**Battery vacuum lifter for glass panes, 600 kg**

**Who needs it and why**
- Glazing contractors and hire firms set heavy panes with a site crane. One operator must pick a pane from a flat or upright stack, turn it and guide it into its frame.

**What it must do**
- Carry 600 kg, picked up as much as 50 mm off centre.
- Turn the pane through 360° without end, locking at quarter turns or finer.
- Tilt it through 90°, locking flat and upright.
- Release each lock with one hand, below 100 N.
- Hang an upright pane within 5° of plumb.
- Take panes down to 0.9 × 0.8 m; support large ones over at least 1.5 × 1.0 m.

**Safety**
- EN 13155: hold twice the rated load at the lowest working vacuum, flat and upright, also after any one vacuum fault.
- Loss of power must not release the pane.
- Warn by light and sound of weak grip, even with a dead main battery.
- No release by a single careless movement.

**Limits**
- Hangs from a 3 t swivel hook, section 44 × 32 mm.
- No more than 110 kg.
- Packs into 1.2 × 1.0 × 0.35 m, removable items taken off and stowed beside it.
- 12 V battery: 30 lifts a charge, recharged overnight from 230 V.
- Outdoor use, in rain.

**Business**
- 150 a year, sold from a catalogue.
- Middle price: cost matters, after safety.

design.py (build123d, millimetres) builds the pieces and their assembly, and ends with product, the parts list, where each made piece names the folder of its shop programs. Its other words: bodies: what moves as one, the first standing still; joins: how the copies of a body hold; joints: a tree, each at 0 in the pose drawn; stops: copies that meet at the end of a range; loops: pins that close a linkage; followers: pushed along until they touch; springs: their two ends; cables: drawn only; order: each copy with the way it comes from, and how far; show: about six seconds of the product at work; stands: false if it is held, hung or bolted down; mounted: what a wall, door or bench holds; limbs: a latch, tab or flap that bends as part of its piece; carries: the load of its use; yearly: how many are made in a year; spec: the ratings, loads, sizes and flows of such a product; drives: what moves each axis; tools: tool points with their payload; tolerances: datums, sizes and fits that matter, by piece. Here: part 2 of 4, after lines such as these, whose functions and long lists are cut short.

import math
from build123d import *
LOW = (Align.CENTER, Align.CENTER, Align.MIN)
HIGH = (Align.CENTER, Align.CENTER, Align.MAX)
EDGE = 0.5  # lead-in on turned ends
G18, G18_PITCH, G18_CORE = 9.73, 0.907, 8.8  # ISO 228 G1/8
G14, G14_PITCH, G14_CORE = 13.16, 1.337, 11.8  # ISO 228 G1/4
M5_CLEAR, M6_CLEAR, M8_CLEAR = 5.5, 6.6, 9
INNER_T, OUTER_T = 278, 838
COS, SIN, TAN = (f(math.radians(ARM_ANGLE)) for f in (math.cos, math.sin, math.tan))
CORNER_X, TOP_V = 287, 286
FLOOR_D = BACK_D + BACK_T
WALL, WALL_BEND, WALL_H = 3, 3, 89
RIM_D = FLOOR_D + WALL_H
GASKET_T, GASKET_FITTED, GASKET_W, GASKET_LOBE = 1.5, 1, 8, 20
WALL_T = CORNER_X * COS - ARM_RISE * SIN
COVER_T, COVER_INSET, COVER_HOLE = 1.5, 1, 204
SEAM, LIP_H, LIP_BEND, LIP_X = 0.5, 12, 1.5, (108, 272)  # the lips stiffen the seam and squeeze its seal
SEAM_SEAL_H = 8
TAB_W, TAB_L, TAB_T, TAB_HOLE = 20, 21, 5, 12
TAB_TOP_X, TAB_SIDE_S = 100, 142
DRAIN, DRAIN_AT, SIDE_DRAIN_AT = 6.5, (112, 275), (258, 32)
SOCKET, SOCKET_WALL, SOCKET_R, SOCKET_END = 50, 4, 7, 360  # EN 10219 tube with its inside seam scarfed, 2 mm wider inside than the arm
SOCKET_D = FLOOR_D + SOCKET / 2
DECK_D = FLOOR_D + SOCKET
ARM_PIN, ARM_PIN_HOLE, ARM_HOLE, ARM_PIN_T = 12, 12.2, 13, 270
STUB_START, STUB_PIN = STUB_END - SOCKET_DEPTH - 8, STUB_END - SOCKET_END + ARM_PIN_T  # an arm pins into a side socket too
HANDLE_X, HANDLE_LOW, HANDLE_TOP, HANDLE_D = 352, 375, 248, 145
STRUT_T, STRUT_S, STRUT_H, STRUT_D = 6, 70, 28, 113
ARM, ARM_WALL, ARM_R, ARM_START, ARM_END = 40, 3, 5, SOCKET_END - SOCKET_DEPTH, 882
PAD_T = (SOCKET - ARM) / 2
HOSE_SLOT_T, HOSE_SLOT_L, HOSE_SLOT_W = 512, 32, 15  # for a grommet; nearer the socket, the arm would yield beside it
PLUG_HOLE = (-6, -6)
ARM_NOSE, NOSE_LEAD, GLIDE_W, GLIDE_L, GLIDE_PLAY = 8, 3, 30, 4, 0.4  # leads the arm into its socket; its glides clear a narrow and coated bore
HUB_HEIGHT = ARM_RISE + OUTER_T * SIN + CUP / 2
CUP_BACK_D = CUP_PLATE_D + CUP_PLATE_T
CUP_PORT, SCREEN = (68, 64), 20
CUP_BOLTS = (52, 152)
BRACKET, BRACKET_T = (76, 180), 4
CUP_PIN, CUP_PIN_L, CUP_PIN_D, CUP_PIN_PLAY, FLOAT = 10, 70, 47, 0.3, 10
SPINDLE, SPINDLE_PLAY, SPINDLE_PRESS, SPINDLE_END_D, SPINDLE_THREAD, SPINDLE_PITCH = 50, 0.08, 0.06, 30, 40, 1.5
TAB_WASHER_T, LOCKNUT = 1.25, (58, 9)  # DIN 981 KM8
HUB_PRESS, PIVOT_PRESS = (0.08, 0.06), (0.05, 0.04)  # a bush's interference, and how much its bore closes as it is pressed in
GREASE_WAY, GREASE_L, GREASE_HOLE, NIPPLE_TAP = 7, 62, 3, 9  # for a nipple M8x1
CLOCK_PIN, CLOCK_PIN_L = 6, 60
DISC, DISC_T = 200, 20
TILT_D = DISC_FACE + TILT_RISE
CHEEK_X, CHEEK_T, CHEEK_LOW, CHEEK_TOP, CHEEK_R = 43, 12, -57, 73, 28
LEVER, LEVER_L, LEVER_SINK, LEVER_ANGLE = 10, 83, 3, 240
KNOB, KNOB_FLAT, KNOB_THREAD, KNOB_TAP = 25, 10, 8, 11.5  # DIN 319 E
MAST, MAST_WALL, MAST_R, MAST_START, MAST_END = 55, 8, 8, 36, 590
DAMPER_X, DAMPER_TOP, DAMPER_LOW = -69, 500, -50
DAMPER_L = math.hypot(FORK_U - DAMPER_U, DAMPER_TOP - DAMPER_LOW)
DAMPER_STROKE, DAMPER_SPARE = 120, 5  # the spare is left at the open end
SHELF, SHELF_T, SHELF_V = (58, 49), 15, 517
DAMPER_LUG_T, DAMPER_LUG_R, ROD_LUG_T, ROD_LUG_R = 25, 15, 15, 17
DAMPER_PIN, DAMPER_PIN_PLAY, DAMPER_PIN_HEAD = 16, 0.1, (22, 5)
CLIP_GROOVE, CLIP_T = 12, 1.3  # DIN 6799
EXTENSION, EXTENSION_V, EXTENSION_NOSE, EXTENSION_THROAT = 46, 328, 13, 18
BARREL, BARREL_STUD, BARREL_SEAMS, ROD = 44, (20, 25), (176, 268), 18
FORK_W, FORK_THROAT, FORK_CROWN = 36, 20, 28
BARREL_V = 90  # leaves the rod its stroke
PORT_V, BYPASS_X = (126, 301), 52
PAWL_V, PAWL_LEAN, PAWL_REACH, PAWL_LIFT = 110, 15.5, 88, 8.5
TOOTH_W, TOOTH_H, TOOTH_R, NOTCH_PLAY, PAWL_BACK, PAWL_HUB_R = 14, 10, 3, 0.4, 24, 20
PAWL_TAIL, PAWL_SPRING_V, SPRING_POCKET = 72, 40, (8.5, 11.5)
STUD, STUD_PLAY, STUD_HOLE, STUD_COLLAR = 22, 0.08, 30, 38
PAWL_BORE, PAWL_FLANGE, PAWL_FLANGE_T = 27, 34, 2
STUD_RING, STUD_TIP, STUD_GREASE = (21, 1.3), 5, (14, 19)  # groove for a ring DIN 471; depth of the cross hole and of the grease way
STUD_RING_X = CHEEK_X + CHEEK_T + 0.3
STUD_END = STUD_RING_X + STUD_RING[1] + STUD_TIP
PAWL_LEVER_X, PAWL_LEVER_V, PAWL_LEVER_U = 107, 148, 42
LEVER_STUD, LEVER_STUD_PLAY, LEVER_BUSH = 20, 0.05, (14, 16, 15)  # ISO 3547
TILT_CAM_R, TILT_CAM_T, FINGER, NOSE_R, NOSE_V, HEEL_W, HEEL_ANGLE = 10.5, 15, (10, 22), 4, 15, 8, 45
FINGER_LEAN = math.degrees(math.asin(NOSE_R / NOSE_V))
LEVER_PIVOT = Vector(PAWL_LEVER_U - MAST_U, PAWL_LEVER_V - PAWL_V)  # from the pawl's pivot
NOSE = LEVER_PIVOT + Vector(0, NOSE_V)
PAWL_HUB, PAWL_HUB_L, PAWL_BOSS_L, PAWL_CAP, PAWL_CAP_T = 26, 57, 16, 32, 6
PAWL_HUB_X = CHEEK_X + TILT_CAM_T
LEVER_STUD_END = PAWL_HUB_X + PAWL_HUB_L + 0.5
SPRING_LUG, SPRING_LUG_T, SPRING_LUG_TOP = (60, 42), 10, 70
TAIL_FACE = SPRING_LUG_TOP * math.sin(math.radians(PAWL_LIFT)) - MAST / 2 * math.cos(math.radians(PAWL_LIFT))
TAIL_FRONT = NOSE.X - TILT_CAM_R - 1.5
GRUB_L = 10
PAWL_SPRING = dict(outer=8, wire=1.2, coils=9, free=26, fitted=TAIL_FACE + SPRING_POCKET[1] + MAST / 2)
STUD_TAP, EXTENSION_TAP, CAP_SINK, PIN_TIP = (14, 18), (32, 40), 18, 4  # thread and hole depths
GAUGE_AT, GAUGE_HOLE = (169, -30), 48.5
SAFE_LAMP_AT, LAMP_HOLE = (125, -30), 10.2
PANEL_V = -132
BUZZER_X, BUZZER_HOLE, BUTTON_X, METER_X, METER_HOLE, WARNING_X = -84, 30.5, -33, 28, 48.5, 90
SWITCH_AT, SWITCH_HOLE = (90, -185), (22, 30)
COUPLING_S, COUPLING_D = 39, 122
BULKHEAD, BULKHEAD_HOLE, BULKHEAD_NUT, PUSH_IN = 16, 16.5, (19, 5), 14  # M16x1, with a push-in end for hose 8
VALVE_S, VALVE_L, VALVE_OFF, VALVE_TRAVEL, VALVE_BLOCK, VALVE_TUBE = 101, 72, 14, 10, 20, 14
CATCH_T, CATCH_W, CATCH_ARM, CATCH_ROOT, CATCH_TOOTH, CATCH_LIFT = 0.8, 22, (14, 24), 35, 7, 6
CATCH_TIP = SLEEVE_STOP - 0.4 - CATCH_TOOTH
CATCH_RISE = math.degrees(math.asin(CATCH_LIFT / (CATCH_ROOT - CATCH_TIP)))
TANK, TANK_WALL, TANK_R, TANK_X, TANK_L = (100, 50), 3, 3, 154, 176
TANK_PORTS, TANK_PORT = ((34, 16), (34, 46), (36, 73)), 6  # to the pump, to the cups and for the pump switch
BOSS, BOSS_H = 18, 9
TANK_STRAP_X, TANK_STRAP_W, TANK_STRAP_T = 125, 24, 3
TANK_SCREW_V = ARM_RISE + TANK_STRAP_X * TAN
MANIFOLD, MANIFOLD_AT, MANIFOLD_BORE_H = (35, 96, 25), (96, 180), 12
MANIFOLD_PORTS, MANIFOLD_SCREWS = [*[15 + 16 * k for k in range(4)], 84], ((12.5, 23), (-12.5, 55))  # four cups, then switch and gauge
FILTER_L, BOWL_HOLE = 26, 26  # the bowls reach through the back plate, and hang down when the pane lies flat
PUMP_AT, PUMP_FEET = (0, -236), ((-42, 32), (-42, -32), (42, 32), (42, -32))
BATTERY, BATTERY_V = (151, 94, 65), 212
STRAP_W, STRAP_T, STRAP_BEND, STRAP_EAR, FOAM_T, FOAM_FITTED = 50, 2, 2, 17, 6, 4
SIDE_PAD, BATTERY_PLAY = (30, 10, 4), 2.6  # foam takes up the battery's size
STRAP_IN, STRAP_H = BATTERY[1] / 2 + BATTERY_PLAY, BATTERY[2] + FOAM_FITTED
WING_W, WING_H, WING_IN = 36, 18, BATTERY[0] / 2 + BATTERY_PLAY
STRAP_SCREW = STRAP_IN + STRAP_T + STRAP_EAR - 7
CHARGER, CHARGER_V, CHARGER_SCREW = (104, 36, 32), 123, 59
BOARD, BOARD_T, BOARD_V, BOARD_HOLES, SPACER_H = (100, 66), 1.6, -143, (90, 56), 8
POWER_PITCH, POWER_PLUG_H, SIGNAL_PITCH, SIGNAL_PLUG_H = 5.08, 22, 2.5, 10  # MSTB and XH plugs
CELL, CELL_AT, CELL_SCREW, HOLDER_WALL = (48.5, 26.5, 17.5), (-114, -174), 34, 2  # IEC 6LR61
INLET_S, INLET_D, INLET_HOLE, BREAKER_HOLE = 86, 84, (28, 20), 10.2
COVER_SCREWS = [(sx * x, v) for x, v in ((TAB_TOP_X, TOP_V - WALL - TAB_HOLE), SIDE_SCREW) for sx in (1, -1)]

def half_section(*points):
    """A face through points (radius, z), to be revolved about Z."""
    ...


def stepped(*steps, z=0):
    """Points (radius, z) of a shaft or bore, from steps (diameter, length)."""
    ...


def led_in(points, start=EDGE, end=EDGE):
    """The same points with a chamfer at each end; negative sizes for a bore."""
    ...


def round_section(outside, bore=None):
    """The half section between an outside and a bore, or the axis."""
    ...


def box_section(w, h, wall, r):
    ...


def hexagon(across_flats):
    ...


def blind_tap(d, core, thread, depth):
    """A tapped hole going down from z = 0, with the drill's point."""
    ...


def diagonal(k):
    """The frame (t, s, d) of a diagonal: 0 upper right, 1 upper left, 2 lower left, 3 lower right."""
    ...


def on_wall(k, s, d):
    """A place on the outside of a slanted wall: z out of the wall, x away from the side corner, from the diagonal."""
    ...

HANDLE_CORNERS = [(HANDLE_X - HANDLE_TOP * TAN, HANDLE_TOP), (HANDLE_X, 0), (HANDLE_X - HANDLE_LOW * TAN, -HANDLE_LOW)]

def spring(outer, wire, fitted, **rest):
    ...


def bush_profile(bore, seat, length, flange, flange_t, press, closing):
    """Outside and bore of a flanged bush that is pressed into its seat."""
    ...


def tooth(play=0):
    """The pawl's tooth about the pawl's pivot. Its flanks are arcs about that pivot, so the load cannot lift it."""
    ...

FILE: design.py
def make_damper_lug():
    with BuildPart() as p:
        with BuildSketch():
            Circle(DAMPER_LUG_R)
            Rectangle(2 * DAMPER_LUG_R, SHELF_V - DAMPER_TOP, align=(Align.CENTER, Align.MIN))
        extrude(amount=DAMPER_LUG_T)
        Hole(DAMPER_PIN / 2)
    return p.part


EXTENSION_PIN = DAMPER_TOP - EXTENSION_V
EXTENSION_PROFILE = led_in(stepped((EXTENSION, EXTENSION_PIN + EXTENSION_NOSE)), 1, 2)


def make_damper_extension():
    with BuildPart() as p:
        revolve(round_section(EXTENSION_PROFILE), Axis.Z)
        revolve(Plane((0, 0, 0), z_dir=(0, 0, -1)) * blind_tap(BARREL_STUD[0], 17.5, *EXTENSION_TAP), Axis.Z, mode=Mode.SUBTRACT)
        with Locations((0, 0, EXTENSION_PIN - EXTENSION_THROAT)):
            Box(DAMPER_LUG_T + 1, EXTENSION, EXTENSION, align=LOW, mode=Mode.SUBTRACT)
        with Locations((0, 0, EXTENSION_PIN)):
            Cylinder(DAMPER_PIN / 2, EXTENSION, rotation=(0, 90, 0), mode=Mode.SUBTRACT)
    return p.part


def clevis_pin_profile(grip):
    d = DAMPER_PIN - DAMPER_PIN_PLAY
    return led_in(stepped(DAMPER_PIN_HEAD, (d, grip + 0.5), (CLIP_GROOVE, CLIP_T + 0.1), (d, PIN_TIP), z=-DAMPER_PIN_HEAD[1]), 1, 1)


def clevis_pin(grip):
    with BuildPart() as p:
        revolve(round_section(clevis_pin_profile(grip)), Axis.Z)
    return p.part


def make_damper_pin():
    return clevis_pin(EXTENSION)


def make_fork_pin():
    return clevis_pin(FORK_W)


STUD_SHOULDER = CHEEK_X - PAWL_FLANGE_T
STUD_PROFILE = led_in(stepped((STUD_HOLE - 0.2, MAST), (STUD_COLLAR, STUD_SHOULDER - MAST / 2), (STUD - STUD_PLAY, STUD_RING_X - STUD_SHOULDER), STUD_RING,
                              (STUD - STUD_PLAY, STUD_TIP), z=-MAST / 2), 1, 1)


def make_pawl_stud():
    with BuildPart() as p:
        revolve(round_section(STUD_PROFILE), Axis.Z)
        revolve(Pos(0, 0, STUD_END) * blind_tap(8, GREASE_WAY, NIPPLE_TAP, STUD_GREASE[1]), Axis.Z, mode=Mode.SUBTRACT)
        with Locations((0, 0, STUD_END - STUD_GREASE[0])):
            Cylinder(GREASE_HOLE / 2, STUD, rotation=(0, 90, 0), align=LOW, mode=Mode.SUBTRACT)
    return p.part


def make_pawl():
    """The tooth lies below the pivot; the tail reaches up behind the lever's stud, and its nose lies on the cam."""
    with BuildPart() as p:
        with BuildSketch():
            Circle(PAWL_HUB_R)
            with Locations(Rot(0, 0, PAWL_LEAN)):
                Polygon((-16, 0), (-6, -55), (3, -74), (3, -PAWL_REACH), (PAWL_BACK, -PAWL_REACH), (PAWL_BACK, -2 * PAWL_HUB_R), (PAWL_HUB_R - 1, 0), align=None)
            Polygon((TAIL_FACE, 0), (TAIL_FRONT, 0), (TAIL_FRONT, NOSE.Y - NOSE_R), NOSE - Vector(0, NOSE_R), NOSE + Vector(NOSE_R, 0).rotate(Axis.Z, 45),
                    (TAIL_FRONT - 3, PAWL_TAIL), (TAIL_FACE, PAWL_TAIL), align=None)
            fillet(vertices().sort_by_distance((TAIL_FRONT, NOSE.Y - NOSE_R, 0))[0], 3)
            with Locations(NOSE):
                Circle(NOSE_R)
        extrude(amount=CHEEK_T)
        extrude(tooth(), amount=CHEEK_T, dir=(0, 0, 1))
        Hole(PAWL_BORE / 2)
        with Locations((TAIL_FACE + SPRING_POCKET[1], PAWL_SPRING_V, CHEEK_T / 2)):
            Cylinder(SPRING_POCKET[0] / 2, SPRING_POCKET[1], rotation=(0, -90, 0), align=LOW, mode=Mode.SUBTRACT)
    return p.part


PAWL_BUSH = bush_profile(STUD, PAWL_BORE, CHEEK_T, PAWL_FLANGE, PAWL_FLANGE_T, *PIVOT_PRESS)


def make_pawl_bush():
    with BuildPart() as p:
        revolve(round_section(*PAWL_BUSH), Axis.Z)
    return p.part


LEVER_STUD_PROFILE = led_in(stepped((LEVER_STUD, MAST / 2 + CHEEK_X), (LEVER_BUSH[0] - LEVER_STUD_PLAY, LEVER_STUD_END - CHEEK_X), z=-MAST / 2), 1, EDGE)


def make_lever_stud():
    with BuildPart() as p:
        revolve(round_section(LEVER_STUD_PROFILE), Axis.Z)
        revolve(Pos(0, 0, LEVER_STUD_END) * blind_tap(8, 6.8, *STUD_TAP), Axis.Z, mode=Mode.SUBTRACT)
    return p.part


def make_tilt_cam():
    """The finger pushes the pawl's nose; at rest the heel stands on the pawl's round hub, so the lever cannot go the wrong way."""
    heel = [Vector(PAWL_HUB_R + 0.2, way * HEEL_W / 2).rotate(Axis.Z, HEEL_ANGLE) - LEVER_PIVOT for way in (1, -1)]
    with BuildPart() as p:
        with BuildSketch():
            with Locations(Rot(0, 0, -FINGER_LEAN)):
                Polygon((0, 0), (FINGER[0], 0), (FINGER[0] - 3, FINGER[1]), (0, FINGER[1]), align=None)
            fillet(vertices().sort_by(Axis.Y)[-2:], 2)
            Polygon((-TILT_CAM_R / 2, 0), *heel, (TILT_CAM_R - 0.5, 0), align=None)
            fillet(vertices().sort_by(Axis.Y)[0], 1)
            Circle(TILT_CAM_R)
        extrude(amount=TILT_CAM_T)
        Hole(LEVER_BUSH[1] / 2)
    return p.part


PAWL_HUB_PROFILE = (led_in(stepped((PAWL_HUB, PAWL_HUB_L - PAWL_BOSS_L), (PAWL_CAP, PAWL_BOSS_L))), led_in(stepped((LEVER_BUSH[1], PAWL_HUB_L)), 0, -EDGE))
PAWL_LEVER_SINK = 3


def make_pawl_hub():
    """Joins the tilt latch's lever to its cam."""
    with BuildPart() as p:
        revolve(round_section(*PAWL_HUB_PROFILE), Axis.Z)
        with Locations((0, PAWL_LEVER_SINK - PAWL_CAP / 2, PAWL_LEVER_X - PAWL_HUB_X)):
            Cylinder((LEVER + 0.2) / 2, LEVER, rotation=(90, 0, 0), align=LOW, mode=Mode.SUBTRACT)
    return p.part


def make_pawl_cap():
    with BuildPart() as p:
        Cylinder(PAWL_CAP / 2, PAWL_CAP_T, align=LOW)
        with Locations((0, 0, PAWL_CAP_T)):
            CounterSinkHole(M8_CLEAR / 2, CAP_SINK / 2, counter_sink_angle=90)
    return p.part


SPRING_LUG_HOLE = CHEEK_X + CHEEK_T / 2


def make_spring_lug():
    """Welded across the suspension arm's back; its upper edge stops the pawl."""
    with BuildPart() as p:
        with BuildSketch():
            with Locations((0, SPRING_LUG_TOP)):
                Rectangle(*SPRING_LUG, align=(Align.MIN, Align.MAX))
            fillet(vertices().group_by(Axis.X)[-1], 2)
        extrude(amount=SPRING_LUG_T)
        with Locations((SPRING_LUG_HOLE, PAWL_SPRING_V)):
            Hole(10 / 2)
    return p.part


def make_pawl_spring():
    return spring(**PAWL_SPRING)


# ---------------------------------------------------------------- Covers, tanks and the inside of the housing


def cover(holes=(), windows=()):
    """Half of the front, with a lip folded in at the seam. Holes are (x, v, diameter)."""
    corner, top, bend = CORNER_X - COVER_INSET / COS, TOP_V - COVER_INSET, COVER_T + LIP_BEND
    with BuildPart() as p:
        with BuildSketch():
            Polygon((corner - SEAM * TAN, SEAM), (corner - top * TAN, top), (top * TAN - corner, top), (SEAM * TAN - corner, SEAM), align=None)
            fillet(vertices(), 3)
            Circle(COVER_HOLE / 2, mode=Mode.SUBTRACT)
            with GridLocations(sum(LIP_X), 0, 2, 1):
                Rectangle(LIP_X[1] - LIP_X[0], 2 * (SEAM + bend), mode=Mode.SUBTRACT)
            with Locations(*[(sx * (x + way), 0) for sx in (1, -1) for x, way in zip(LIP_X, (-1, 1))]):
                Rectangle(2, 2 * (SEAM + bend + 1), mode=Mode.SUBTRACT)
        extrude(amount=COVER_T)
        for start in (LIP_X[0], -LIP_X[1]):
            with BuildSketch(Plane.YZ.offset(start)):
                with Locations((SEAM + bend, -LIP_BEND)):
                    Circle(bend)
                    Circle(LIP_BEND, mode=Mode.SUBTRACT)
                    Rectangle(bend, bend, align=(Align.MAX, Align.MIN), mode=Mode.INTERSECT)
                with Locations((SEAM, -LIP_BEND)):
                    Rectangle(COVER_T, LIP_H - bend, align=(Align.MIN, Align.MAX))
            extrude(amount=LIP_X[1] - LIP_X[0])
        for x, v, d in [*holes, *[(x, v, M5_CLEAR + 1) for x, v in COVER_SCREWS]]:
            with Locations((x, v)):
                Hole(d / 2)
        for x, v, size in windows:
            with Locations((x, v)):
                Box(*size, 3 * COVER_T, mode=Mode.SUBTRACT)
    return p.part


GAUGES = [(sx * GAUGE_AT[0], GAUGE_AT[1]) for sx in (-1, 1)]
SAFE_LAMPS = [(sx * SAFE_LAMP_AT[0], SAFE_LAMP_AT[1]) for sx in (-1, 1)]
PANEL_HOLES = [*[(*at, GAUGE_HOLE) for at in GAUGES], *[(*at, LAMP_HOLE) for at in SAFE_LAMPS],
               (BUZZER_X, PANEL_V, BUZZER_HOLE), (BUTTON_X, PANEL_V, LAMP_HOLE), (METER_X, PANEL_V, METER_HOLE), (WARNING_X, PANEL_V, LAMP_HOLE)]


def make_upper_cover():
    return cover()


def make_lower_cover():
    return cover([(-x, -v, d) for x, v, d in PANEL_HOLES], [(-SWITCH_AT[0], -SWITCH_AT[1], SWITCH_HOLE)])


def make_cover_gasket():
    with BuildPart() as p:
        with BuildSketch():
            for inset, mode in ((COVER_INSET, Mode.ADD), (COVER_INSET + GASKET_W, Mode.SUBTRACT)):
                corner, top = CORNER_X - inset / COS, TOP_V - inset
                Polygon((corner, 0), (corner - top * TAN, top), (top * TAN - corner, top), (-corner, 0), (top * TAN - corner, -top), (corner - top * TAN, -top),
                        align=None, mode=mode)
            fillet(vertices(), 4)
            with Locations(*[(x, sv * v) for sv in (1, -1) for x, v in COVER_SCREWS]):
                Circle(GASKET_LOBE / 2)
                Circle((M5_CLEAR + 1) / 2, mode=Mode.SUBTRACT)
        extrude(amount=GASKET_T)
    return p.part


def make_seam_seal():
    with BuildPart() as p:
        Box(LIP_X[1] - LIP_X[0], SEAM_SEAL_H, GASKET_T, align=LOW)
    return p.part


def catch_foot(side):
    """The flat that the valve clamps, with room for the tooth; side is 1 on the left."""
    end, (near, far) = VALVE_L / 2 + CATCH_W / 2, CATCH_ARM
    with BuildSketch() as s:
        RectangleRounded(2 * end, CATCH_W, 4)
        with Locations(((end + CATCH_ROOT) / 2, side * far / 2)):
            Rectangle(end - CATCH_ROOT, far)
        with Locations((CATCH_TIP + CATCH_TOOTH / 2, side * (CATCH_W / 2 - 3))):
            RectangleRounded(CATCH_TOOTH + 2.4, CATCH_W, 1, mode=Mode.SUBTRACT)
        with Locations((CATCH_ROOT, side * (CATCH_W / 2 + near) / 2)):
            SlotOverall(8, near - CATCH_W / 2, mode=Mode.SUBTRACT)
        with GridLocations(VALVE_L, 0, 2, 1):
            Circle(BULKHEAD_HOLE / 2, mode=Mode.SUBTRACT)
    return s.sketch


def catch_arm(side):
    """The arm and its tooth, from the bend on."""
    tip, (near, far) = CATCH_TIP - CATCH_ROOT, CATCH_ARM
    with BuildSketch() as s:
        corners = [(0, near), (0, far), (tip, far), (tip, -1), (tip + CATCH_TOOTH, -1), (tip + CATCH_TOOTH, near)]
        Polygon(*[(x, side * y) for x, y in corners[::side]], align=None)
        fillet(s.vertices().filter_by_position(Axis.X, tip, tip + CATCH_TOOTH), 1)
    return s.sketch


def valve_catch(side):
    """A leaf spring, clamped under a slide valve. Its tooth stands in the sleeve's way until a thumb presses the arm flat."""
    with BuildPart() as p:
        extrude(catch_foot(side), amount=CATCH_T, dir=(0, 0, 1))
        extrude(Pos(CATCH_ROOT, 0) * Rot(0, CATCH_RISE, 0) * catch_arm(side), amount=CATCH_T, dir=Vector(0, 0, 1).rotate(Axis.Y, CATCH_RISE))
    return p.part


def make_left_valve_catch():
    return valve_catch(1)


def make_right_valve_catch():
    return valve_catch(-1)


def tank_shell(side):
    """Mitred to lie between two diagonals; side is 1 on the right."""
    with BuildPart() as p:
        extrude(Plane.XZ * box_section(*TANK, TANK_WALL, TANK_R), amount=TANK_L, both=True)
        for way in (1, -1):
            split(bisect_by=Plane((0, way * TANK_L / 2, 0), z_dir=(side * SIN, -way * COS, 0)))
        with Locations(*[(side * x, v, TANK[1] / 2) for x, v in TANK_PORTS]):
            Hole(TANK_PORT / 2, TANK_WALL)
    return p.part


def make_left_tank_shell():
    return tank_shell(-1)


def make_right_tank_shell():
    return tank_shell(1)


def make_tank_end():
    with BuildPart() as p:
        with BuildSketch():
            RectangleRounded(113, TANK[1] - 2, 2)
        extrude(amount=TANK_WALL)
    return p.part


BOSS_PROFILE = led_in(stepped((BOSS, BOSS_H)))


def make_tank_boss():
    with BuildPart() as p:
        revolve(round_section(BOSS_PROFILE), Axis.Z)
        Hole(G18 / 2)
    return p.part


def make_tank_strap():
    with BuildPart() as p:
        with BuildSketch():
            SlotCenterToCenter(2 * TANK_SCREW_V, TANK_STRAP_W, rotation=90)
        extrude(amount=TANK_STRAP_T)
        with GridLocations(0, 2 * TANK_SCREW_V, 1, 2):
            Hole(M5_CLEAR / 2)
    return p.part


PORT_THREAD, MANIFOLD_BORE_L = 8, 86


def make_manifold():
    with BuildPart() as p:
        Box(*MANIFOLD, align=(Align.CENTER, Align.MIN, Align.MIN))
        revolve(Plane((0, 0, MANIFOLD_BORE_H), x_dir=(1, 0, 0), z_dir=(0, -1, 0)) * blind_tap(G18, G18_CORE, PORT_THREAD, MANIFOLD_BORE_L),
                Axis((0, 0, MANIFOLD_BORE_H), (0, 1, 0)), mode=Mode.SUBTRACT)
        with Locations(*[(0, v, MANIFOLD[2]) for v in MANIFOLD_PORTS]):
            Hole(G18 / 2, PORT_THREAD)
            Hole(G18_CORE / 2, MANIFOLD[2] - MANIFOLD_BORE_H - 1)
        with Locations(*MANIFOLD_SCREWS):
            Hole(M5_CLEAR / 2)
    return p.part


def folded(plane, corners, outer, inner, width):
    """A symmetric strip of the strap, from the corners of its right half; outer and inner number the bent ones."""
    with BuildPart() as p:
        with BuildSketch(plane):
            Polygon(*corners, align=None)
            for numbers, r in ((outer, STRAP_BEND + STRAP_T), (inner, STRAP_BEND)):
                for n in numbers:
                    fillet(vertices().sort_by_distance((*corners[n], 0))[0], r)
            mirror(about=Plane.YZ)
        extrude(amount=width / 2, both=True)
    return p.part


def make_battery_strap():
    """Two legs hold the battery down, two wings hold it sideways."""
    leg, wing, top = STRAP_IN + STRAP_T, WING_IN + STRAP_T, STRAP_H + STRAP_T
    with BuildPart() as p:
        add(folded(Plane.YZ, [(0, STRAP_H), (STRAP_IN, STRAP_H), (STRAP_IN, 0), (leg + STRAP_EAR, 0), (leg + STRAP_EAR, STRAP_T), (leg, STRAP_T), (leg, top),
                              (0, top)], (2, 6), (1, 5), STRAP_W))
        add(folded(Plane.XZ, [(0, STRAP_H), (WING_IN, STRAP_H), (WING_IN, top - WING_H), (wing, top - WING_H), (wing, top), (0, top)], (4,), (1,), WING_W))
        with GridLocations(0, 2 * STRAP_SCREW, 1, 2):
            Hole((M5_CLEAR + 1) / 2)
    return p.part


def make_battery_pad():
    with BuildPart() as p:
        with BuildSketch():
            RectangleRounded(STRAP_W, BATTERY[1] - 10, 3)
        extrude(amount=FOAM_T)
    return p.part


def make_side_pad():
    with BuildPart() as p:
        with BuildSketch():
            RectangleRounded(*SIDE_PAD[:2], 2)
        extrude(amount=SIDE_PAD[2])
    return p.part


def make_relay_board():
    with BuildPart() as p:
        Box(*BOARD, BOARD_T, align=LOW)
        with GridLocations(*BOARD_HOLES, 2, 2):
            Hole(3.2 / 2)
    return p.part


# ---------------------------------------------------------------- Bought parts: fasteners


def screw(d, length, head, key):
    """head: points (radius, z) from the bearing face up."""
    with BuildPart() as p:
        revolve(round_section([*led_in(stepped((d, length + head[0][1]), z=-length), 0.6 if d > 3 else 0.36, 0), *head]), Axis.Z)
        extrude(Pos(0, 0, head[-1][1]) * hexagon(key), amount=0.5 * key, dir=(0, 0, -1), mode=Mode.SUBTRACT)
    return p.part


def cap_screw(d, length):
    head, key = {5: (8.5, 4), 6: (10, 5)}[d]
    return screw(d, length, [(head / 2, 0), (head / 2, 0.9 * d), (0.45 * head, d)], key)


def button_screw(d, length):
    head, key = {4: (7.6, 2.5), 5: (9.5, 3), 8: (14, 5)}[d]
    return screw(d, length, [(head / 2, 0), (head / 2, 0.08 * d), (0.45 * head, 0.22 * d), (0.35 * head, 0.42 * d), (0.22 * head, 0.55 * d)], key)


def make_cap_screw():
    return screw(8, 16, [(4, -4.96), (8.96, 0)], 5)


def make_board_screw():
    return screw(3, 6, [(2.8, 0), (2.8, 1.1), (1.6, 2.4)], 2)


def make_spring_screw():
    return screw(10, GRUB_L, [(5, -0.5), (4.5, 0)], 5)


def ring(d, bore, t):
    with BuildPart() as p:
        Cylinder(d / 2, t, align=LOW)
        Hole(bore / 2)
    return p.part


def nut(d, across_flats, h, collar=0):
    with BuildPart() as p:
        extrude(hexagon(across_flats), amount=h, dir=(0, 0, 1))
        if collar:
            Cylinder(0.45 * across_flats, h + collar, align=LOW)
        Hole(d / 2)
    return p.part


def make_spindle_nut():
    with BuildPart() as p:
        revolve(half_section((SPINDLE_THREAD / 2, 0), (25, 0), (LOCKNUT[0] / 2, 2), (LOCKNUT[0] / 2, LOCKNUT[1]), (SPINDLE_THREAD / 2, LOCKNUT[1])), Axis.Z)
        with PolarLocations(LOCKNUT[0] / 2, 4):
            Box(5, 6, 30, mode=Mode.SUBTRACT)
    return p.part


def make_tab_washer():
    """Its inner tab lies in the spindle's keyway, and one outer tab is bent into a slot of the nut."""
    with BuildPart() as p:
        with BuildSketch():
            Circle(25)
            with PolarLocations(27, 13, 90):
                Rectangle(8, 5)
            with Locations((0, 28)):
                Rectangle(8, 10, align=(Align.CENTER, Align.MIN), mode=Mode.SUBTRACT)
            Circle((SPINDLE_THREAD + 0.2) / 2, mode=Mode.SUBTRACT)
            with Locations((0, -17.5)):
                Rectangle(6, 6, align=(Align.CENTER, Align.MAX))
        extrude(amount=TAB_WASHER_T)
        with Locations((0, 28, 0)):
            Box(5, TAB_WASHER_T, 6, align=(Align.CENTER, Align.MAX, Align.MIN))
    return p.part


def plain_pin(d, length):
    with BuildPart() as p:
        revolve(round_section(led_in(stepped((d, length)), d / 10, d / 10)), Axis.Z)
    return p.part


def make_clock_pin():
    with BuildPart() as p:
        revolve(round_section(led_in(stepped((CLOCK_PIN, CLOCK_PIN_L))), stepped((CLOCK_PIN - 2.4, CLOCK_PIN_L))), Axis.Z)
        Box(CLOCK_PIN, 1, CLOCK_PIN_L, align=(Align.MIN, Align.CENTER, Align.MIN), mode=Mode.SUBTRACT)
    return p.part


def wrapped_bush(bore, d, length):
    with BuildPart() as p:
        revolve(round_section(led_in(stepped((d, length)), 0.4, 0.4), led_in(stepped((bore, length)), -0.3, -0.3)), Axis.Z)
    return p.part


def make_pawl_ring():
    with BuildPart() as p:
        with BuildSketch():
            with Locations((-0.6, 0)):
                Circle(STUD_RING[0] / 2 + 2.3)
            with Locations((STUD_RING[0] / 2 + 1.8, 0)):
                RectangleRounded(4.2, 9, 1.5)
            Circle(STUD_RING[0] / 2, mode=Mode.SUBTRACT)
            Rectangle(STUD, 1.5, align=(Align.MIN, Align.CENTER), mode=Mode.SUBTRACT)
        extrude(amount=1.2)
    return p.part


def make_hub_seal():
    """Stretched by a twentieth over the disc's rim; its lip runs on the back of the covers."""
    r = DISC / 2 - 0.5
    with BuildPart() as p:
        revolve(half_section((r, -8), (r + 5, -8), (r + 5, -4), (r + 2, -3.5), (r + 7, -0.5), (r + 6.5, 0.3), (r, -3)), Axis.Z)
    return p.part


def make_grease_nipple():
    with BuildPart() as p:
        extrude(hexagon(9), amount=3, dir=(0, 0, 1))
        Cylinder(8 / 2, 6.5, align=HIGH)
        Hole(1)
    return p.part


def make_shoulder_screw():
    with BuildPart() as p:
        revolve(round_section(led_in(stepped((8, 13), (CUP_PIN - 0.03, CUP_PIN_L), (16, 7), z=-CUP_PIN_L - 13), 0.6, 0.8)), Axis.Z)
        extrude(Pos(0, 0, 7) * hexagon(5), amount=4, dir=(0, 0, -1), mode=Mode.SUBTRACT)
    return p.part


def make_arm_pin():
    with BuildPart() as p:
        revolve(round_section(led_in(stepped((ARM_PIN, SOCKET + 10), (18, 3), (13, 12), (20, 5), (8, 3), z=-SOCKET - 10), 1.5, 0.5)), Axis.Z)
        with Locations((0, 0, -SOCKET - 2)), PolarLocations(14.4 / 2 - 2, 2, 90):
            Sphere(2)
    return p.part


def make_pin_clip():
    with BuildPart() as p:
        Cylinder(23 / 2, CLIP_T, align=LOW)
        Hole(CLIP_GROOVE / 2)
        Box(12, 10.4, 4, align=(Align.MIN, Align.CENTER, Align.CENTER), mode=Mode.SUBTRACT)
    return p.part


def make_ball_knob():
    with BuildPart() as p:
        with Locations((0, 0, KNOB_FLAT)):
            Sphere(KNOB / 2)
        split(bisect_by=Plane.XY)
        Cylinder(KNOB_THREAD / 2, KNOB_TAP, align=LOW, mode=Mode.SUBTRACT)
    return p.part


def make_arm_plug():
    with BuildPart() as p:
        with BuildSketch():
            RectangleRounded(ARM, ARM, ARM_R)
        extrude(amount=3)
        extrude(box_section(ARM - 2 * ARM_WALL + 0.04, ARM - 2 * ARM_WALL + 0.04, 1.5, ARM_R - ARM_WALL), amount=-12)
        with Locations(PLUG_HOLE):
            Hole(13 / 2)
    return p.part


def make_arm_nose():
    across = SOCKET - 2 * SOCKET_WALL - 2 * GLIDE_PLAY
    with BuildPart() as p:
        with BuildSketch():
            RectangleRounded(ARM, ARM, ARM_R)
        extrude(amount=ARM_NOSE)
        chamfer(edges().group_by(Axis.Z)[-1], NOSE_LEAD)
        for plane in (Plane.XZ, Plane.YZ):
            with BuildSketch(plane):
                Polygon((0, 0), (across / 2, 0), (across / 2, GLIDE_L), (ARM / 2, ARM_NOSE - NOSE_LEAD), (0, ARM_NOSE - NOSE_LEAD), align=None)
                mirror(about=Plane.YZ)
            extrude(amount=GLIDE_W / 2, both=True)
        extrude(box_section(ARM - 2 * ARM_WALL + 0.04, ARM - 2 * ARM_WALL + 0.04, 1.5, ARM_R - ARM_WALL), amount=-12)
        Hole(DRAIN / 2)  # the arm drains into its socket
    return p.part


def make_arm_grommet():
    with BuildPart() as p:
        for grow, z, height in ((1.6, -ARM_WALL - 1.5, 1.5), (0.04, -ARM_WALL, ARM_WALL), (5, 0, 1.5)):
            with BuildSketch(Plane.XY.offset(z)):
                SlotOverall(HOSE_SLOT_L + grow, HOSE_SLOT_W + grow)
                SlotOverall(HOSE_SLOT_L - 4, HOSE_SLOT_W - 4, mode=Mode.SUBTRACT)
            extrude(amount=height)
    return p.part


def make_board_spacer():
    with BuildPart() as p:
        extrude(hexagon(5.5), amount=SPACER_H, dir=(0, 0, 1))
        Cylinder(3 / 2, 5, align=HIGH)
        with Locations((0, 0, SPACER_H)):
            Hole(3 / 2, 6)
    return p.part


# ---------------------------------------------------------------- Bought parts: crane hook and damper

HOOK_R, HOOK_SECTION, HOOK_SHANK, HOOK_NECK = 50, (22, 16), 30, 105


def make_crane_hook():
    with BuildPart() as p:
        with BuildSketch(Plane.YZ):
            with Locations((HOOK_R, 0)):
                Ellipse(*HOOK_SECTION)
        revolve(axis=Axis.Z, revolution_arc=288)
        with Locations((0, HOOK_R - 16, 0)):
            Cylinder(HOOK_SHANK / 2, HOOK_NECK + 56 - HOOK_R, rotation=(-90, 0, 0), align=LOW)
        with Locations((0, HOOK_NECK + 30, 0)):
            Cylinder(20, 10, rotation=(-90, 0, 0), align=LOW)
    return p.part


def make_hook_swivel():
    with BuildPart() as p:
        revolve(half_section((15.1, 0), (24, 0), (28, 4), (28, 42), (22, 48), (0, 48), (0, 40.2), (20.2, 40.2), (20.2, 30), (15.1, 30)), Axis.Z)
        with Locations((0, 0, 70)):
            Torus(26, 9, rotation=(90, 0, 0))
    return p.part


BARREL_L, BORE, GLAND_L, PISTON_L = EXTENSION_V - BARREL_V, 36, 32, 25


def make_damper_barrel():
    with BuildPart() as p:
        revolve(half_section((ROD / 2 + 0.05, 0), (BARREL / 2 - 3, 0), (BARREL / 2, 3), (BARREL / 2, BARREL_L - 8), (BARREL / 2 - 1.5, BARREL_L - 6),
                             (BARREL / 2 - 1.5, BARREL_L), (BARREL_STUD[0] / 2, BARREL_L),
                             (BARREL_STUD[0] / 2, BARREL_L + BARREL_STUD[1]), (0, BARREL_L + BARREL_STUD[1]), (0, GLAND_L + PISTON_L + DAMPER_STROKE),
                             (BORE / 2, GLAND_L + PISTON_L + DAMPER_STROKE),
                             (BORE / 2, GLAND_L), (ROD / 2 + 0.05, GLAND_L)), Axis.Z)
        with Locations(*[(-BORE / 2 - 1, 0, v - BARREL_V) for v in PORT_V]):
            Cylinder(11, 9, rotation=(0, -90, 0), align=LOW)
        for v in BARREL_SEAMS:
            revolve(half_section((BARREL / 2 - 0.5, v - BARREL_V), (BARREL / 2 + 0.5, v - BARREL_V - 1), (BARREL / 2 + 0.5, v - BARREL_V + 1)), Axis.Z,
                    mode=Mode.SUBTRACT)
    return p.part


def make_damper_rod():
    reach = DAMPER_L - DAMPER_TOP + BARREL_V + GLAND_L + DAMPER_SPARE
    with BuildPart() as p:
        with BuildSketch(Plane.XZ) as fork:
            with Locations((0, FORK_CROWN)):
                Rectangle(FORK_W, FORK_CROWN + ROD_LUG_R, align=(Align.CENTER, Align.MAX))
            fillet(fork.vertices().group_by(Axis.Y)[-1], (FORK_W - ROD) / 2 - 0.5)
            with Locations((0, FORK_THROAT)):
                RectangleRounded(ROD_LUG_T + 1, 2 * FORK_CROWN, 2, align=(Align.CENTER, Align.MAX), mode=Mode.SUBTRACT)
        extrude(amount=14, both=True)
        chamfer(edges().filter_by(Axis.X).group_by(Axis.Z)[0], 7)
        Cylinder(DAMPER_PIN / 2, FORK_W, rotation=(0, 90, 0), mode=Mode.SUBTRACT)
        revolve(round_section(stepped((ROD, reach - FORK_CROWN + 1), (BORE - 0.1, PISTON_L), z=FORK_CROWN - 1)), Axis.Z)
    return p.part


def make_throttle_line():
    """Two port tees, the throttle valve with its unions, the stop valve with its lever, and the relief line beside them."""
    low, high = (v - BARREL_V for v in PORT_V)
    with BuildPart() as p:
        for z in (low, high):
            extrude(Plane.YZ.offset(-BORE / 2 - 10) * Pos(0, z) * hexagon(16), amount=10, dir=(-1, 0, 0))
            with Locations((-BORE / 2 - 10, 0, z)):
                Cylinder(6.5, 38, rotation=(0, -90, 0), align=LOW)
            extrude(Plane.YZ.offset(-BYPASS_X - 9) * Pos(0, z) * hexagon(16), amount=7, dir=(-1, 0, 0))
        with Locations((-BYPASS_X, 0, low), (-BORE / 2 - 15, 0, low)):
            Cylinder(4, high - low, align=LOW)
        extrude(Pos(-BORE / 2 - 15, 0, high - 45) * hexagon(12), amount=30, dir=(0, 0, 1))
        for z, across_flats, h in ((low + 12, 17, 13), (low + 32, 15, 10), (low + 48, 17, 13), (low + 66, 14, 12), (low + 82, 22, 42), (high - 44, 17, 13),
                                   (high - 24, 17, 13)):
            extrude(Pos(-BYPASS_X, 0, z) * hexagon(across_flats), amount=h, dir=(0, 0, 1))
        with Locations((-BYPASS_X, 0, low + 112)):
            Cylinder(4, 34, rotation=(0, -90, 0), align=LOW)
        with Locations((-BYPASS_X - 35, 0, low + 104)):
            Box(4, 14, 68, align=LOW)
    return p.part


# ---------------------------------------------------------------- Bought parts: vacuum

ELBOW_H, ELBOW_REACH, CHECK_REACH, COUPLING_OUT, COUPLING_IN, FITTING_H = 20, 20, 26, 38, 22, 16


def make_cup_elbow():
    with BuildPart() as p:
        with BuildSketch():
            RectangleRounded(20, 20, 3)
        extrude(amount=ELBOW_H + 8)
        Cylinder(G14 / 2, 9, align=HIGH)
        with Locations((0, 0, ELBOW_H)):
            Cylinder(7, ELBOW_REACH, rotation=(0, 90, 0), align=LOW)
            Cylinder(3, ELBOW_REACH, rotation=(0, 90, 0), align=LOW, mode=Mode.SUBTRACT)
        with Locations((0, 0, ELBOW_H + 4)):
            Cylinder(3.5, 2 * ELBOW_H, align=HIGH, mode=Mode.SUBTRACT)
    return p.part

def make_cup_screen():
    with BuildPart() as p:
        Cylinder(SCREEN / 2 + 0.2, 1.5, align=HIGH)
        with GridLocations(6, 6, 2, 2):
            Hole(2)
    return p.part


def make_quick_coupling():
    with BuildPart() as p:
        revolve(round_section(stepped((PUSH_IN, COUPLING_IN - 12), (BULKHEAD, 12), (15, 8), (18, 18), (12, COUPLING_OUT - 26), z=-COUPLING_IN)), Axis.Z)
        extrude(hexagon(BULKHEAD_NUT[0]), amount=5, dir=(0, 0, 1))
        Hole(3)
    return p.part


def make_valve_body():
    with BuildPart() as p:
        with Locations((0, 0, VALVE_OFF)):
            Cylinder(VALVE_TUBE / 2, VALVE_L, rotation=(0, 90, 0))
        with GridLocations(VALVE_L, 0, 2, 1):
            Box(VALVE_BLOCK, VALVE_BLOCK, VALVE_OFF + 9, align=LOW)
            Cylinder(BULKHEAD / 2, 12, align=HIGH)
            Cylinder(PUSH_IN / 2, COUPLING_IN, align=HIGH)
        with Locations((0, 0, VALVE_OFF + 4)), GridLocations(VALVE_L, 0, 2, 1):
            Cylinder(3, 50, align=HIGH, mode=Mode.SUBTRACT)
        with Locations((0, 0, VALVE_OFF)):
            Cylinder(2.5, VALVE_L, rotation=(0, 90, 0), mode=Mode.SUBTRACT)
    return p.part


def make_valve_sleeve():
    length = VALVE_L - VALVE_BLOCK - VALVE_TRAVEL
    with BuildPart() as p:
        revolve(round_section(led_in(stepped((25, 8), (22, length - 16), (25, 8)), 1, 1), stepped((VALVE_TUBE + 0.1, length))), Axis.Z)
    return p.part


def make_hose_fitting():
    with BuildPart() as p:
        revolve(round_section(stepped((G18, 6), (12.5, FITTING_H), z=-6)), Axis.Z)
        extrude(hexagon(13), amount=6, dir=(0, 0, 1))
        Hole(3)
    return p.part


def elbow_fitting(reach, body):
    with BuildPart() as p:
        revolve(round_section(led_in(stepped((G18, 6), (12, 19), z=-6), EDGE, 2)), Axis.Z)
        extrude(hexagon(13), amount=4, dir=(0, 0, 1))
        with Locations((0, 0, 12)):
            Cylinder(5, reach, rotation=(0, 90, 0), align=LOW)
        with Locations((8, 0, 12)):
            Cylinder(body / 2, reach - 8, rotation=(0, 90, 0), align=LOW)
        with Locations((0, 0, 12)):
            Cylinder(2.5, reach, rotation=(0, 90, 0), align=LOW, mode=Mode.SUBTRACT)
        with Locations((0, 0, 15.5)):
            Cylinder(3, 30, align=HIGH, mode=Mode.SUBTRACT)
    return p.part


def make_elbow_fitting():
    return elbow_fitting(ELBOW_REACH, 13)


def make_check_valve():
    return elbow_fitting(CHECK_REACH, 15)


BANJO_H = 22


def make_gauge_banjo():
    with BuildPart() as p:
        revolve(round_section(stepped((G18, 6), (14, BANJO_H), z=-6)), Axis.Z)
        extrude(Pos(0, 0, BANJO_H) * hexagon(14), amount=4, dir=(0, 0, -1))
        with Locations((0, 0, 9)):
            Cylinder(5.5, ELBOW_REACH, rotation=(0, 90, 0), align=LOW)
            Cylinder(2, ELBOW_REACH, rotation=(0, 90, 0), align=LOW, mode=Mode.SUBTRACT)
        Hole(2.5)
        with Locations((0, 0, BANJO_H)):
            Hole(G18 / 2, 8)
    return p.part


FILTER_W, BOWL_THREAD = 22, 16


def make_filter():
    """Ported body with a side bore for its bowl."""
    with BuildPart() as p:
        Box(FILTER_W, FILTER_W, FILTER_L, align=LOW)
        Cylinder(G18 / 2, 6, align=HIGH)
        Hole(3)
        with Locations((0, 0, FILTER_L)):
            Hole(G18 / 2, 6)
        with Locations((0, -FILTER_W / 2, FILTER_L / 2)):
            Cylinder(BOWL_THREAD / 2, 6, rotation=(-90, 0, 0), align=LOW, mode=Mode.SUBTRACT)
            Cylinder(4, FILTER_W / 2, rotation=(-90, 0, 0), align=LOW, mode=Mode.SUBTRACT)
    return p.part


def make_filter_bowl():
    with BuildPart() as p:
        revolve(round_section(led_in(stepped((BOWL_THREAD, 5), (20, 21), z=-5), EDGE, 2)), Axis.Z)
        extrude(Pos(0, 0, 7) * hexagon(21), amount=8, dir=(0, 0, 1))
        revolve(round_section(stepped((12, 6), (16, 17), z=-5)), Axis.Z, mode=Mode.SUBTRACT)
    return p.part


def make_vacuum_switch():
    with BuildPart() as p:
        revolve(round_section(stepped((G18, 6), (13, 3), (28, 13), z=-6)), Axis.Z)
        with Locations((0, 0, 16)):
            Box(28, 16, 10, align=LOW)
        Cylinder(1.5, 6, align=HIGH, mode=Mode.SUBTRACT)
    return p.part


PUMP_PORT_H, PUMP_HEAD, PUMP_SHAFT_H = 60, 70, 28
MOTOR_TABS = [(-106, 12, PUMP_SHAFT_H + z) for z in (8, -8)]


def make_vacuum_pump():
    """Motor, crankcase on its feet, and the diaphragm head with four screws, inlet and outlet."""
    with BuildPart() as p:
        with BuildSketch():
            with Locations(*PUMP_FEET):
                Circle(7)
            Rectangle(84, 78)
        extrude(amount=3)
        Box(52, 52, 50, align=LOW)
        with Locations((0, 0, PUMP_SHAFT_H)):
            Cylinder(22, 100, rotation=(0, -90, 0), align=LOW)
        with Locations(*MOTOR_TABS):
            Box(7, 0.8, 4.8, align=(Align.MIN, Align.CENTER, Align.CENTER))
        with Locations((0, 0, 48)):
            Cylinder(PUMP_HEAD / 2, 22, align=LOW)
            with PolarLocations(PUMP_HEAD / 2, 4, 45):
                Cylinder(6, 19, align=LOW)
                Cylinder(3.5, 22, align=LOW)
        with Locations((0, 0, PUMP_PORT_H)):
            Cylinder(8, PUMP_HEAD / 2 + 3, rotation=(-90, 0, 0), align=LOW)
            Cylinder(8, PUMP_HEAD / 2 + 3, rotation=(0, 90, 0), align=LOW)
        with Locations((PUMP_HEAD / 2 - 5, 0, PUMP_PORT_H)):
            Cylinder(G18 / 2, 8, rotation=(0, 90, 0), align=LOW, mode=Mode.SUBTRACT)
        with Locations((0, PUMP_HEAD / 2 - 5, PUMP_PORT_H)):
            Cylinder(G18 / 2, 8, rotation=(-90, 0, 0), align=LOW, mode=Mode.SUBTRACT)
        with Locations(*[(*at, 3) for at in PUMP_FEET]):
            Hole(M5_CLEAR / 2, 3)
        with Locations((0, 0, PUMP_SHAFT_H)):
            Box(40, 44, 40, mode=Mode.SUBTRACT)
            with GridLocations(10, 0, 3, 1):
                Box(3, 52, 20, mode=Mode.SUBTRACT)
        revolve(Plane((0, 0, PUMP_SHAFT_H), z_dir=(-1, 0, 0)) * round_section(stepped((8.05, 34), (33, 54), (8.05, 8))), Axis((0, 0, PUMP_SHAFT_H), (1, 0, 0)),
                mode=Mode.SUBTRACT)
    return p.part


def make_pump_rotor():
    """Armature, shaft, eccentric and counterweight."""
    with BuildPart() as p:
        revolve(round_section(stepped((8, 48.1), (32, 53.8), (8, 7), z=-14)), Axis.Z)
        with Locations((3, 0, 0)):
            Cylinder(12, 10)
        with Locations((-6, 0, 11)):
            Cylinder(12, 6)
    return p.part


def make_silencer():
    """Its sintered tip stands out behind the back plate."""
    with BuildPart() as p:
        revolve(round_section([(3, -18), *stepped((8.5, 2), (G18, 6), (12.5, FITTING_H), z=-8)]), Axis.Z)
        extrude(hexagon(13), amount=6, dir=(0, 0, 1))
        with Locations((0, 0, FITTING_H)):
            Hole(2.5, FITTING_H + 14)
    return p.part


def make_pump_tee():
    with BuildPart() as p:
        revolve(round_section(stepped((G18, 6), (12, 14), z=-6)), Axis.Z)
        with Locations((0, 0, 13)):
            Cylinder(6.5, 2 * ELBOW_REACH, rotation=(0, 90, 0))
            Cylinder(2.5, 2 * ELBOW_REACH, rotation=(0, 90, 0), mode=Mode.SUBTRACT)
        with Locations((0, 0, 16.5)):
            Cylinder(3, 30, align=HIGH, mode=Mode.SUBTRACT)
    return p.part


# ---------------------------------------------------------------- Bought parts: panel and electrics

GAUGE_PORT, INLET_PINS = (18, 32), ((-7, -2), (7, -2), (0, 2))
METER_L, BUZZER_L, LAMP_L, BUTTON_L, SWITCH_L, INLET_L, BREAKER_L = 37, 29, 18, 20, 28, 24, 28  # from the panel to the terminals


def make_gauge_case():
    with BuildPart() as p:
        revolve(half_section((0, -24), (24, -24), (24, 0), (27, 0), (27, 3), (25.5, 5), (23, 5), (23, 2), (23.5, 2), (23.5, 1), (0.75, 1), (0.75, 3), (1.5, 3),
                             (1.5, 3.5), (0, 3.5)), Axis.Z)
        with Locations((0, 0, -24)):
            Cylinder(6, GAUGE_PORT[1] - 18, align=HIGH)
        with Locations((0, 0, -GAUGE_PORT[1])):
            Cylinder(5.5, GAUGE_PORT[0], rotation=(0, 90, 0), align=LOW)
            Cylinder(2, GAUGE_PORT[0], rotation=(0, 90, 0), align=LOW, mode=Mode.SUBTRACT)
    return p.part


def make_gauge_dial():
    with BuildPart() as p:
        Cylinder(23.5, 1, align=LOW)
        Hole(0.75)
        with Locations((0, 0, 1)), PolarLocations(19.5, 11, -45, 297):
            Box(4, 0.8, 0.6, mode=Mode.SUBTRACT)
    return p.part


def make_gauge_pointer():
    with BuildPart() as p:
        with BuildSketch():
            Polygon((-6, -1.2), (18, -0.4), (18, 0.4), (-6, 1.2), align=None)
            Circle(2.5)
            Circle(0.75, mode=Mode.SUBTRACT)
        extrude(amount=1)
    return p.part


def make_battery_meter():
    with BuildPart() as p:
        revolve(half_section((0, -30), (24, -30), (24, 0), (27.5, 0), (27.5, 4), (25.5, 6), (21, 6), (19, 3), (19.5, 3), (19.5, 2), (0, 2)), Axis.Z)
        with Locations((0, 0, -30)), GridLocations(16, 0, 2, 1):
            Box(0.8, 6.3, METER_L - 30, align=HIGH)
    return p.part


def make_meter_dial():
    with BuildPart() as p:
        Cylinder(19.5, 1, align=LOW)
        with Locations((0, -8, 1)), PolarLocations(19, 7, 45, 105):
            Box(5, 0.8, 0.6, mode=Mode.SUBTRACT)
    return p.part


def make_buzzer():
    with BuildPart() as p:
        revolve(round_section(led_in(stepped((30, 22), (38, 4), z=-22), EDGE, 1)), Axis.Z)
        with Locations((0, 0, 4)):
            Hole(1.5, 3)
        with Locations((0, 0, -22)), GridLocations(12, 0, 2, 1):
            Box(0.8, 6.3, BUZZER_L - 22, align=HIGH)
    return p.part


def make_lamp():
    with BuildPart() as p:
        revolve(round_section([*stepped((8, 6), (10, 12), (14, 2), z=-LAMP_L), (5.5, 2), (5, 4.5), (3, 6.5)]), Axis.Z)
    return p.part


def make_test_button():
    with BuildPart() as p:
        revolve(round_section(led_in(stepped((8, 8), (10, 12), (13, 2), (6, 5), z=-BUTTON_L))), Axis.Z)
    return p.part


def snap_body(size, panel, depth):
    """The side view of a body that snaps into a panel from the front."""
    x = size / 2 - 0.1
    half = [(x, 0), (x, -panel), (x + 0.6, -panel - 0.1), (x, -panel - 5), (x, -depth)]
    return Face(Wire.make_polygon([(a, 0, z) for a, z in half] + [(-a, 0, z) for a, z in half[::-1]]))


def make_main_switch():
    with BuildPart() as p:
        extrude(snap_body(SWITCH_HOLE[0], COVER_T, 20), amount=SWITCH_HOLE[1] / 2 - 0.1, both=True)
        Box(SWITCH_HOLE[0] + 4, SWITCH_HOLE[1] + 3, 2.5, align=LOW)
        with Locations((0, 0, -20)), GridLocations(10, 12, 2, 2):
            Box(6.3, 0.8, SWITCH_L - 20, align=HIGH)
    return p.part


def make_switch_rocker():
    with BuildPart() as p:
        with BuildSketch(Plane.YZ):
            Polygon((-12, 0), (12, 0), (12, 1.5), (0, 2.5), (-12, 6), align=None)
        extrude(amount=9, both=True)
    return p.part


def make_mains_inlet():
    with BuildPart() as p:
        extrude(snap_body(INLET_HOLE[0], WALL, 18), amount=INLET_HOLE[1] / 2 - 0.1, both=True)
        Box(INLET_HOLE[0] + 4, INLET_HOLE[1] + 4, 3, align=LOW)
        with Locations((0, 0, 3)):
            Box(24.5, 16.5, 17, align=HIGH, mode=Mode.SUBTRACT)
        with Locations(*[(*at, -1) for at in INLET_PINS]):
            Box(2, 4, INLET_L - 1, align=HIGH)
    return p.part


def make_inlet_cap():
    with BuildPart() as p:
        with BuildSketch():
            RectangleRounded(INLET_HOLE[0] + 8, INLET_HOLE[1] + 8, 3)
        extrude(amount=5)
        Box(INLET_HOLE[0] + 3.6, INLET_HOLE[1] + 3.6, 3, align=LOW, mode=Mode.SUBTRACT)
    return p.part


BOOT_L = 28


def make_inlet_boot():
    with BuildPart() as p:
        with Locations((0, 0, -BOOT_L)):
            Box(INLET_HOLE[0] + 3, INLET_HOLE[1] + 3, BOOT_L - 9, align=LOW)
        with Locations((0, 0, 1.5 - BOOT_L)):
            Box(0.94 * INLET_HOLE[0], 0.94 * INLET_HOLE[1], BOOT_L, align=LOW, mode=Mode.SUBTRACT)
        with Locations(*INLET_PINS):
            Hole(2)
    return p.part


HOLDER = (CELL[0] + 2 * HOLDER_WALL + 0.4, CELL[1] + 2 * HOLDER_WALL + 0.4, CELL[2] + HOLDER_WALL)


def make_cell_holder():
    """A tray with two ears, and two sprung hooks over the cell."""
    with BuildPart() as p:
        Box(HOLDER[0], HOLDER[1], 8, align=LOW)
        Box(HOLDER[0], CELL[1] - 4, HOLDER[2] - 3, align=LOW)
        Box(2 * CELL_SCREW + 12, 14, 3, align=LOW)
        with Locations((0, 0, HOLDER_WALL)):
            Box(CELL[0] + 0.4, CELL[1] + 0.4, HOLDER[2], align=LOW, mode=Mode.SUBTRACT)
        with BuildSketch(Plane.YZ):
            inner, top = CELL[1] / 2 + 0.2, HOLDER[2] + 0.1
            Polygon((inner, 0), (inner + 1.2, 0), (inner + 1.2, top + 3), (inner + 0.4, top + 3), (inner - 0.8, top + 0.5), (inner - 0.8, top), (inner, top), align=None)
            mirror(about=Plane.YZ)
        extrude(amount=8, both=True)
        with GridLocations(2 * CELL_SCREW, 0, 2, 1):
            Hole(M5_CLEAR / 2)
    return p.part


def make_alarm_cell():
    with BuildPart() as p:
        Box(*CELL, align=LOW)
        fillet(edges().filter_by(Axis.X), 0.5)
    return p.part


def make_breaker():
    with BuildPart() as p:
        Box(14, 20, BREAKER_L, align=HIGH)
        revolve(round_section(led_in(stepped((10, 11), (6, 5)), 0, EDGE)), Axis.Z)
    return p.part


BATTERY_TABS = [(-62, BATTERY[1] / 2, d) for d in (16, 49)]  # tabs and valves are uppermost as the lifter hangs and is charged


def make_battery():
    with BuildPart() as p:
        Box(*BATTERY, align=LOW)
        fillet(edges().filter_by(Axis.Y), 3)
        with Locations(*BATTERY_TABS):
            Box(0.8, 12, 6.3)
    return p.part


def make_charger():
    with BuildPart() as p:
        Box(*CHARGER, align=LOW)
        fillet(edges().filter_by(Axis.Z), 3)
        Box(2 * CHARGER_SCREW + 12, 16, 3, align=LOW)
        with GridLocations(2 * CHARGER_SCREW, 0, 2, 1):
            Hole(M5_CLEAR / 2)
    return p.part


def make_power_plug():
    with BuildPart() as p:
        Box(12.2, 8.6, 12, align=LOW)
        with Locations((0, 0, 12)):
            Box(2 * POWER_PITCH, 12.6, POWER_PLUG_H - 12, align=LOW)
        with Locations((0, 0, POWER_PLUG_H)), GridLocations(POWER_PITCH, 0, 2, 1):
            Hole(1.6, 1)
    return p.part


def signal_plug(poles):
    with BuildPart() as p:
        Box(SIGNAL_PITCH * poles + 2.4, 5.75, 7, align=LOW)
        Box(SIGNAL_PITCH * poles + 0.7, 4.2, SIGNAL_PLUG_H, align=LOW)
    return p.part


def make_earth_lug():
    with BuildPart() as p:
        Cylinder(5, 1, align=LOW)
        Box(14, 4, 1, align=(Align.MIN, Align.CENTER, Align.MIN))
        with Locations((8, 0, 0)):
            Box(8, 5, 5, align=(Align.MIN, Align.CENTER, Align.MIN))
        Hole(5.3 / 2)
    return p.part


# ---------------------------------------------------------------- Places

FRONT = Plane((0, 0, HUB_HEIGHT), x_dir=(1, 0, 0), z_dir=(0, -1, 0)).location
FLIP = Rot(180, 0, 0)
HALF_TURN = Rot(0, 0, 180)
FORE, REAR, UP, DOWN, RIGHT, LEFT = (0, -1, 0), (0, 1, 0), (0, 0, 1), (0, 0, -1), (1, 0, 0), (-1, 0, 0)


def front(x, v, d, turn=0):
    return FRONT * Pos(x, v, d) * Rot(0, 0, turn)


def side(x, u=0, v=0):
    """The side view's plane at x, about the tilt pin; its z points to the left."""
    return FRONT * Plane((x, v, TILT_D + u), x_dir=(0, 0, 1), z_dir=(-1, 0, 0)).location


def upright(x, u, v):
    """A place beside the suspension arm, with z up and x to the right."""
    return FRONT * Plane((x, v, TILT_D + u), x_dir=(1, 0, 0), z_dir=(0, 1, 0)).location


def spot(place, x=0, y=0, z=0):
    return [round(c, 3) for c in (place * Pos(x, y, z)).position]


def way(place, x=0, y=0, z=0):
    return [round(c, 5) for c in (place * Pos(x, y, z)).position - place.position]


DIAGONALS = [FRONT * diagonal(k) for k in range(4)]
CUPS = [at * Pos(t, 0) for t in (INNER_T, OUTER_T) for at in DIAGONALS]
CUP_PINS = [at * Pos(0, 0, CUP_PIN_D) * Rot(-90, 0, 0) for at in CUPS]
CUP_ELBOWS = [at * Pos(*CUP_PORT, CUP_BACK_D) * Rot(0, 0, 0 if k < 4 else -70) for k, at in enumerate(CUPS)]
CUP_SCREWS = [at * Pos(a * CUP_BOLTS[0] / 2, b * CUP_BOLTS[1] / 2, CUP_BACK_D + BRACKET_T) for at in CUPS for a in (1, -1) for b in (1, -1)]
SOCKETS = [at * Pos(0, 0, SOCKET_D) * (FLIP if k % 2 else Pos()) for k, at in enumerate(DIAGONALS)]
PAD_DS = (FLOOR_D, DECK_D - PAD_T)
ARM_PLUGS = [at * Plane((ARM_END, 0, SOCKET_D), x_dir=(0, 1, 0), z_dir=(1, 0, 0)).location for at in DIAGONALS]
ARM_NOSES = [at * Plane((ARM_START, 0, SOCKET_D), x_dir=(0, 1, 0), z_dir=(-1, 0, 0)).location for at in DIAGONALS]
STUBS = [front(0, 0, SOCKET_D, turn) * Pos(STUB_START, 0) for turn in (0, 180)]
GROMMETS = [at * Pos(HOSE_SLOT_T, 0, SOCKET_D + ARM / 2) for at in DIAGONALS]
ARM_PINS = [FRONT * on_wall(k, -SOCKET / 2, SOCKET_D) * Pos(0, 0, ARM_PIN_T - WALL_T) * Rot(0, -90, 0) for k in range(4)]
TABS = [*[front(sx * TAB_TOP_X, sv * (TOP_V - WALL), RIM_D - TAB_T, -90 * sv) for sv in (1, -1) for sx in (1, -1)],
        *[at * Pos(WALL_T - WALL, TAB_SIDE_S * (1 if k % 2 else -1), RIM_D - TAB_T) * HALF_TURN for k, at in enumerate(DIAGONALS)]]
SIDE_STRUTS = [DIAGONALS[k] * Pos(WALL_T, s + STRUT_T / 2, STRUT_D) * Rot(90, 0, 0) for k, s in ((0, -STRUT_S), (1, STRUT_S))]
HANDLE_CAPS = [FRONT * Plane((sx * HANDLE_CORNERS[0][0], HANDLE_TOP, HANDLE_D), z_dir=(-sx * SIN, COS, 0)).location for sx in (1, -1)]
BLUE_COUPLINGS = [FRONT * on_wall(k, COUPLING_S * (-1) ** k, COUPLING_D) for k in range(4)]
BLACK_COUPLINGS = [FRONT * on_wall(k, -COUPLING_S * (-1) ** k, COUPLING_D) for k in range(4)]
CATCHES = [FRONT * on_wall(k, VALVE_S, COUPLING_D) for k in (2, 3)]
VALVES = [at * Pos(0, 0, CATCH_T) for at in CATCHES]
VALVE_STEMS = [at * Pos(end * VALVE_L / 2, 0) for at in VALVES for end in (-1, 1)]
BULKHEADS = [*BLUE_COUPLINGS, *BLACK_COUPLINGS, *[at * Pos(0, 0, -CATCH_T) for at in VALVE_STEMS]]
INLET, BREAKER = (FRONT * on_wall(k, INLET_S, INLET_D) for k in (0, 1))
SIDES = (-1, 1)  # blue circuit on the left, black on the right
TANKS = [front(sx * TANK_X, 0, SOCKET_D) for sx in SIDES]
TANK_ENDS = [at * Plane((0, sv * TANK_L / 2, 0), x_dir=(sx * COS, sv * SIN, 0), z_dir=(-sx * SIN, sv * COS, 0)).location for at, sx in zip(TANKS, SIDES)
             for sv in (1, -1)]
BOSSES = [[front(sx * (TANK_X + x), v, DECK_D + BOSS_H) for sx in SIDES] for x, v in TANK_PORTS]
CHECK_VALVES = [at * Rot(0, 0, angle) for at, angle in zip(BOSSES[0], (-130, -50))]
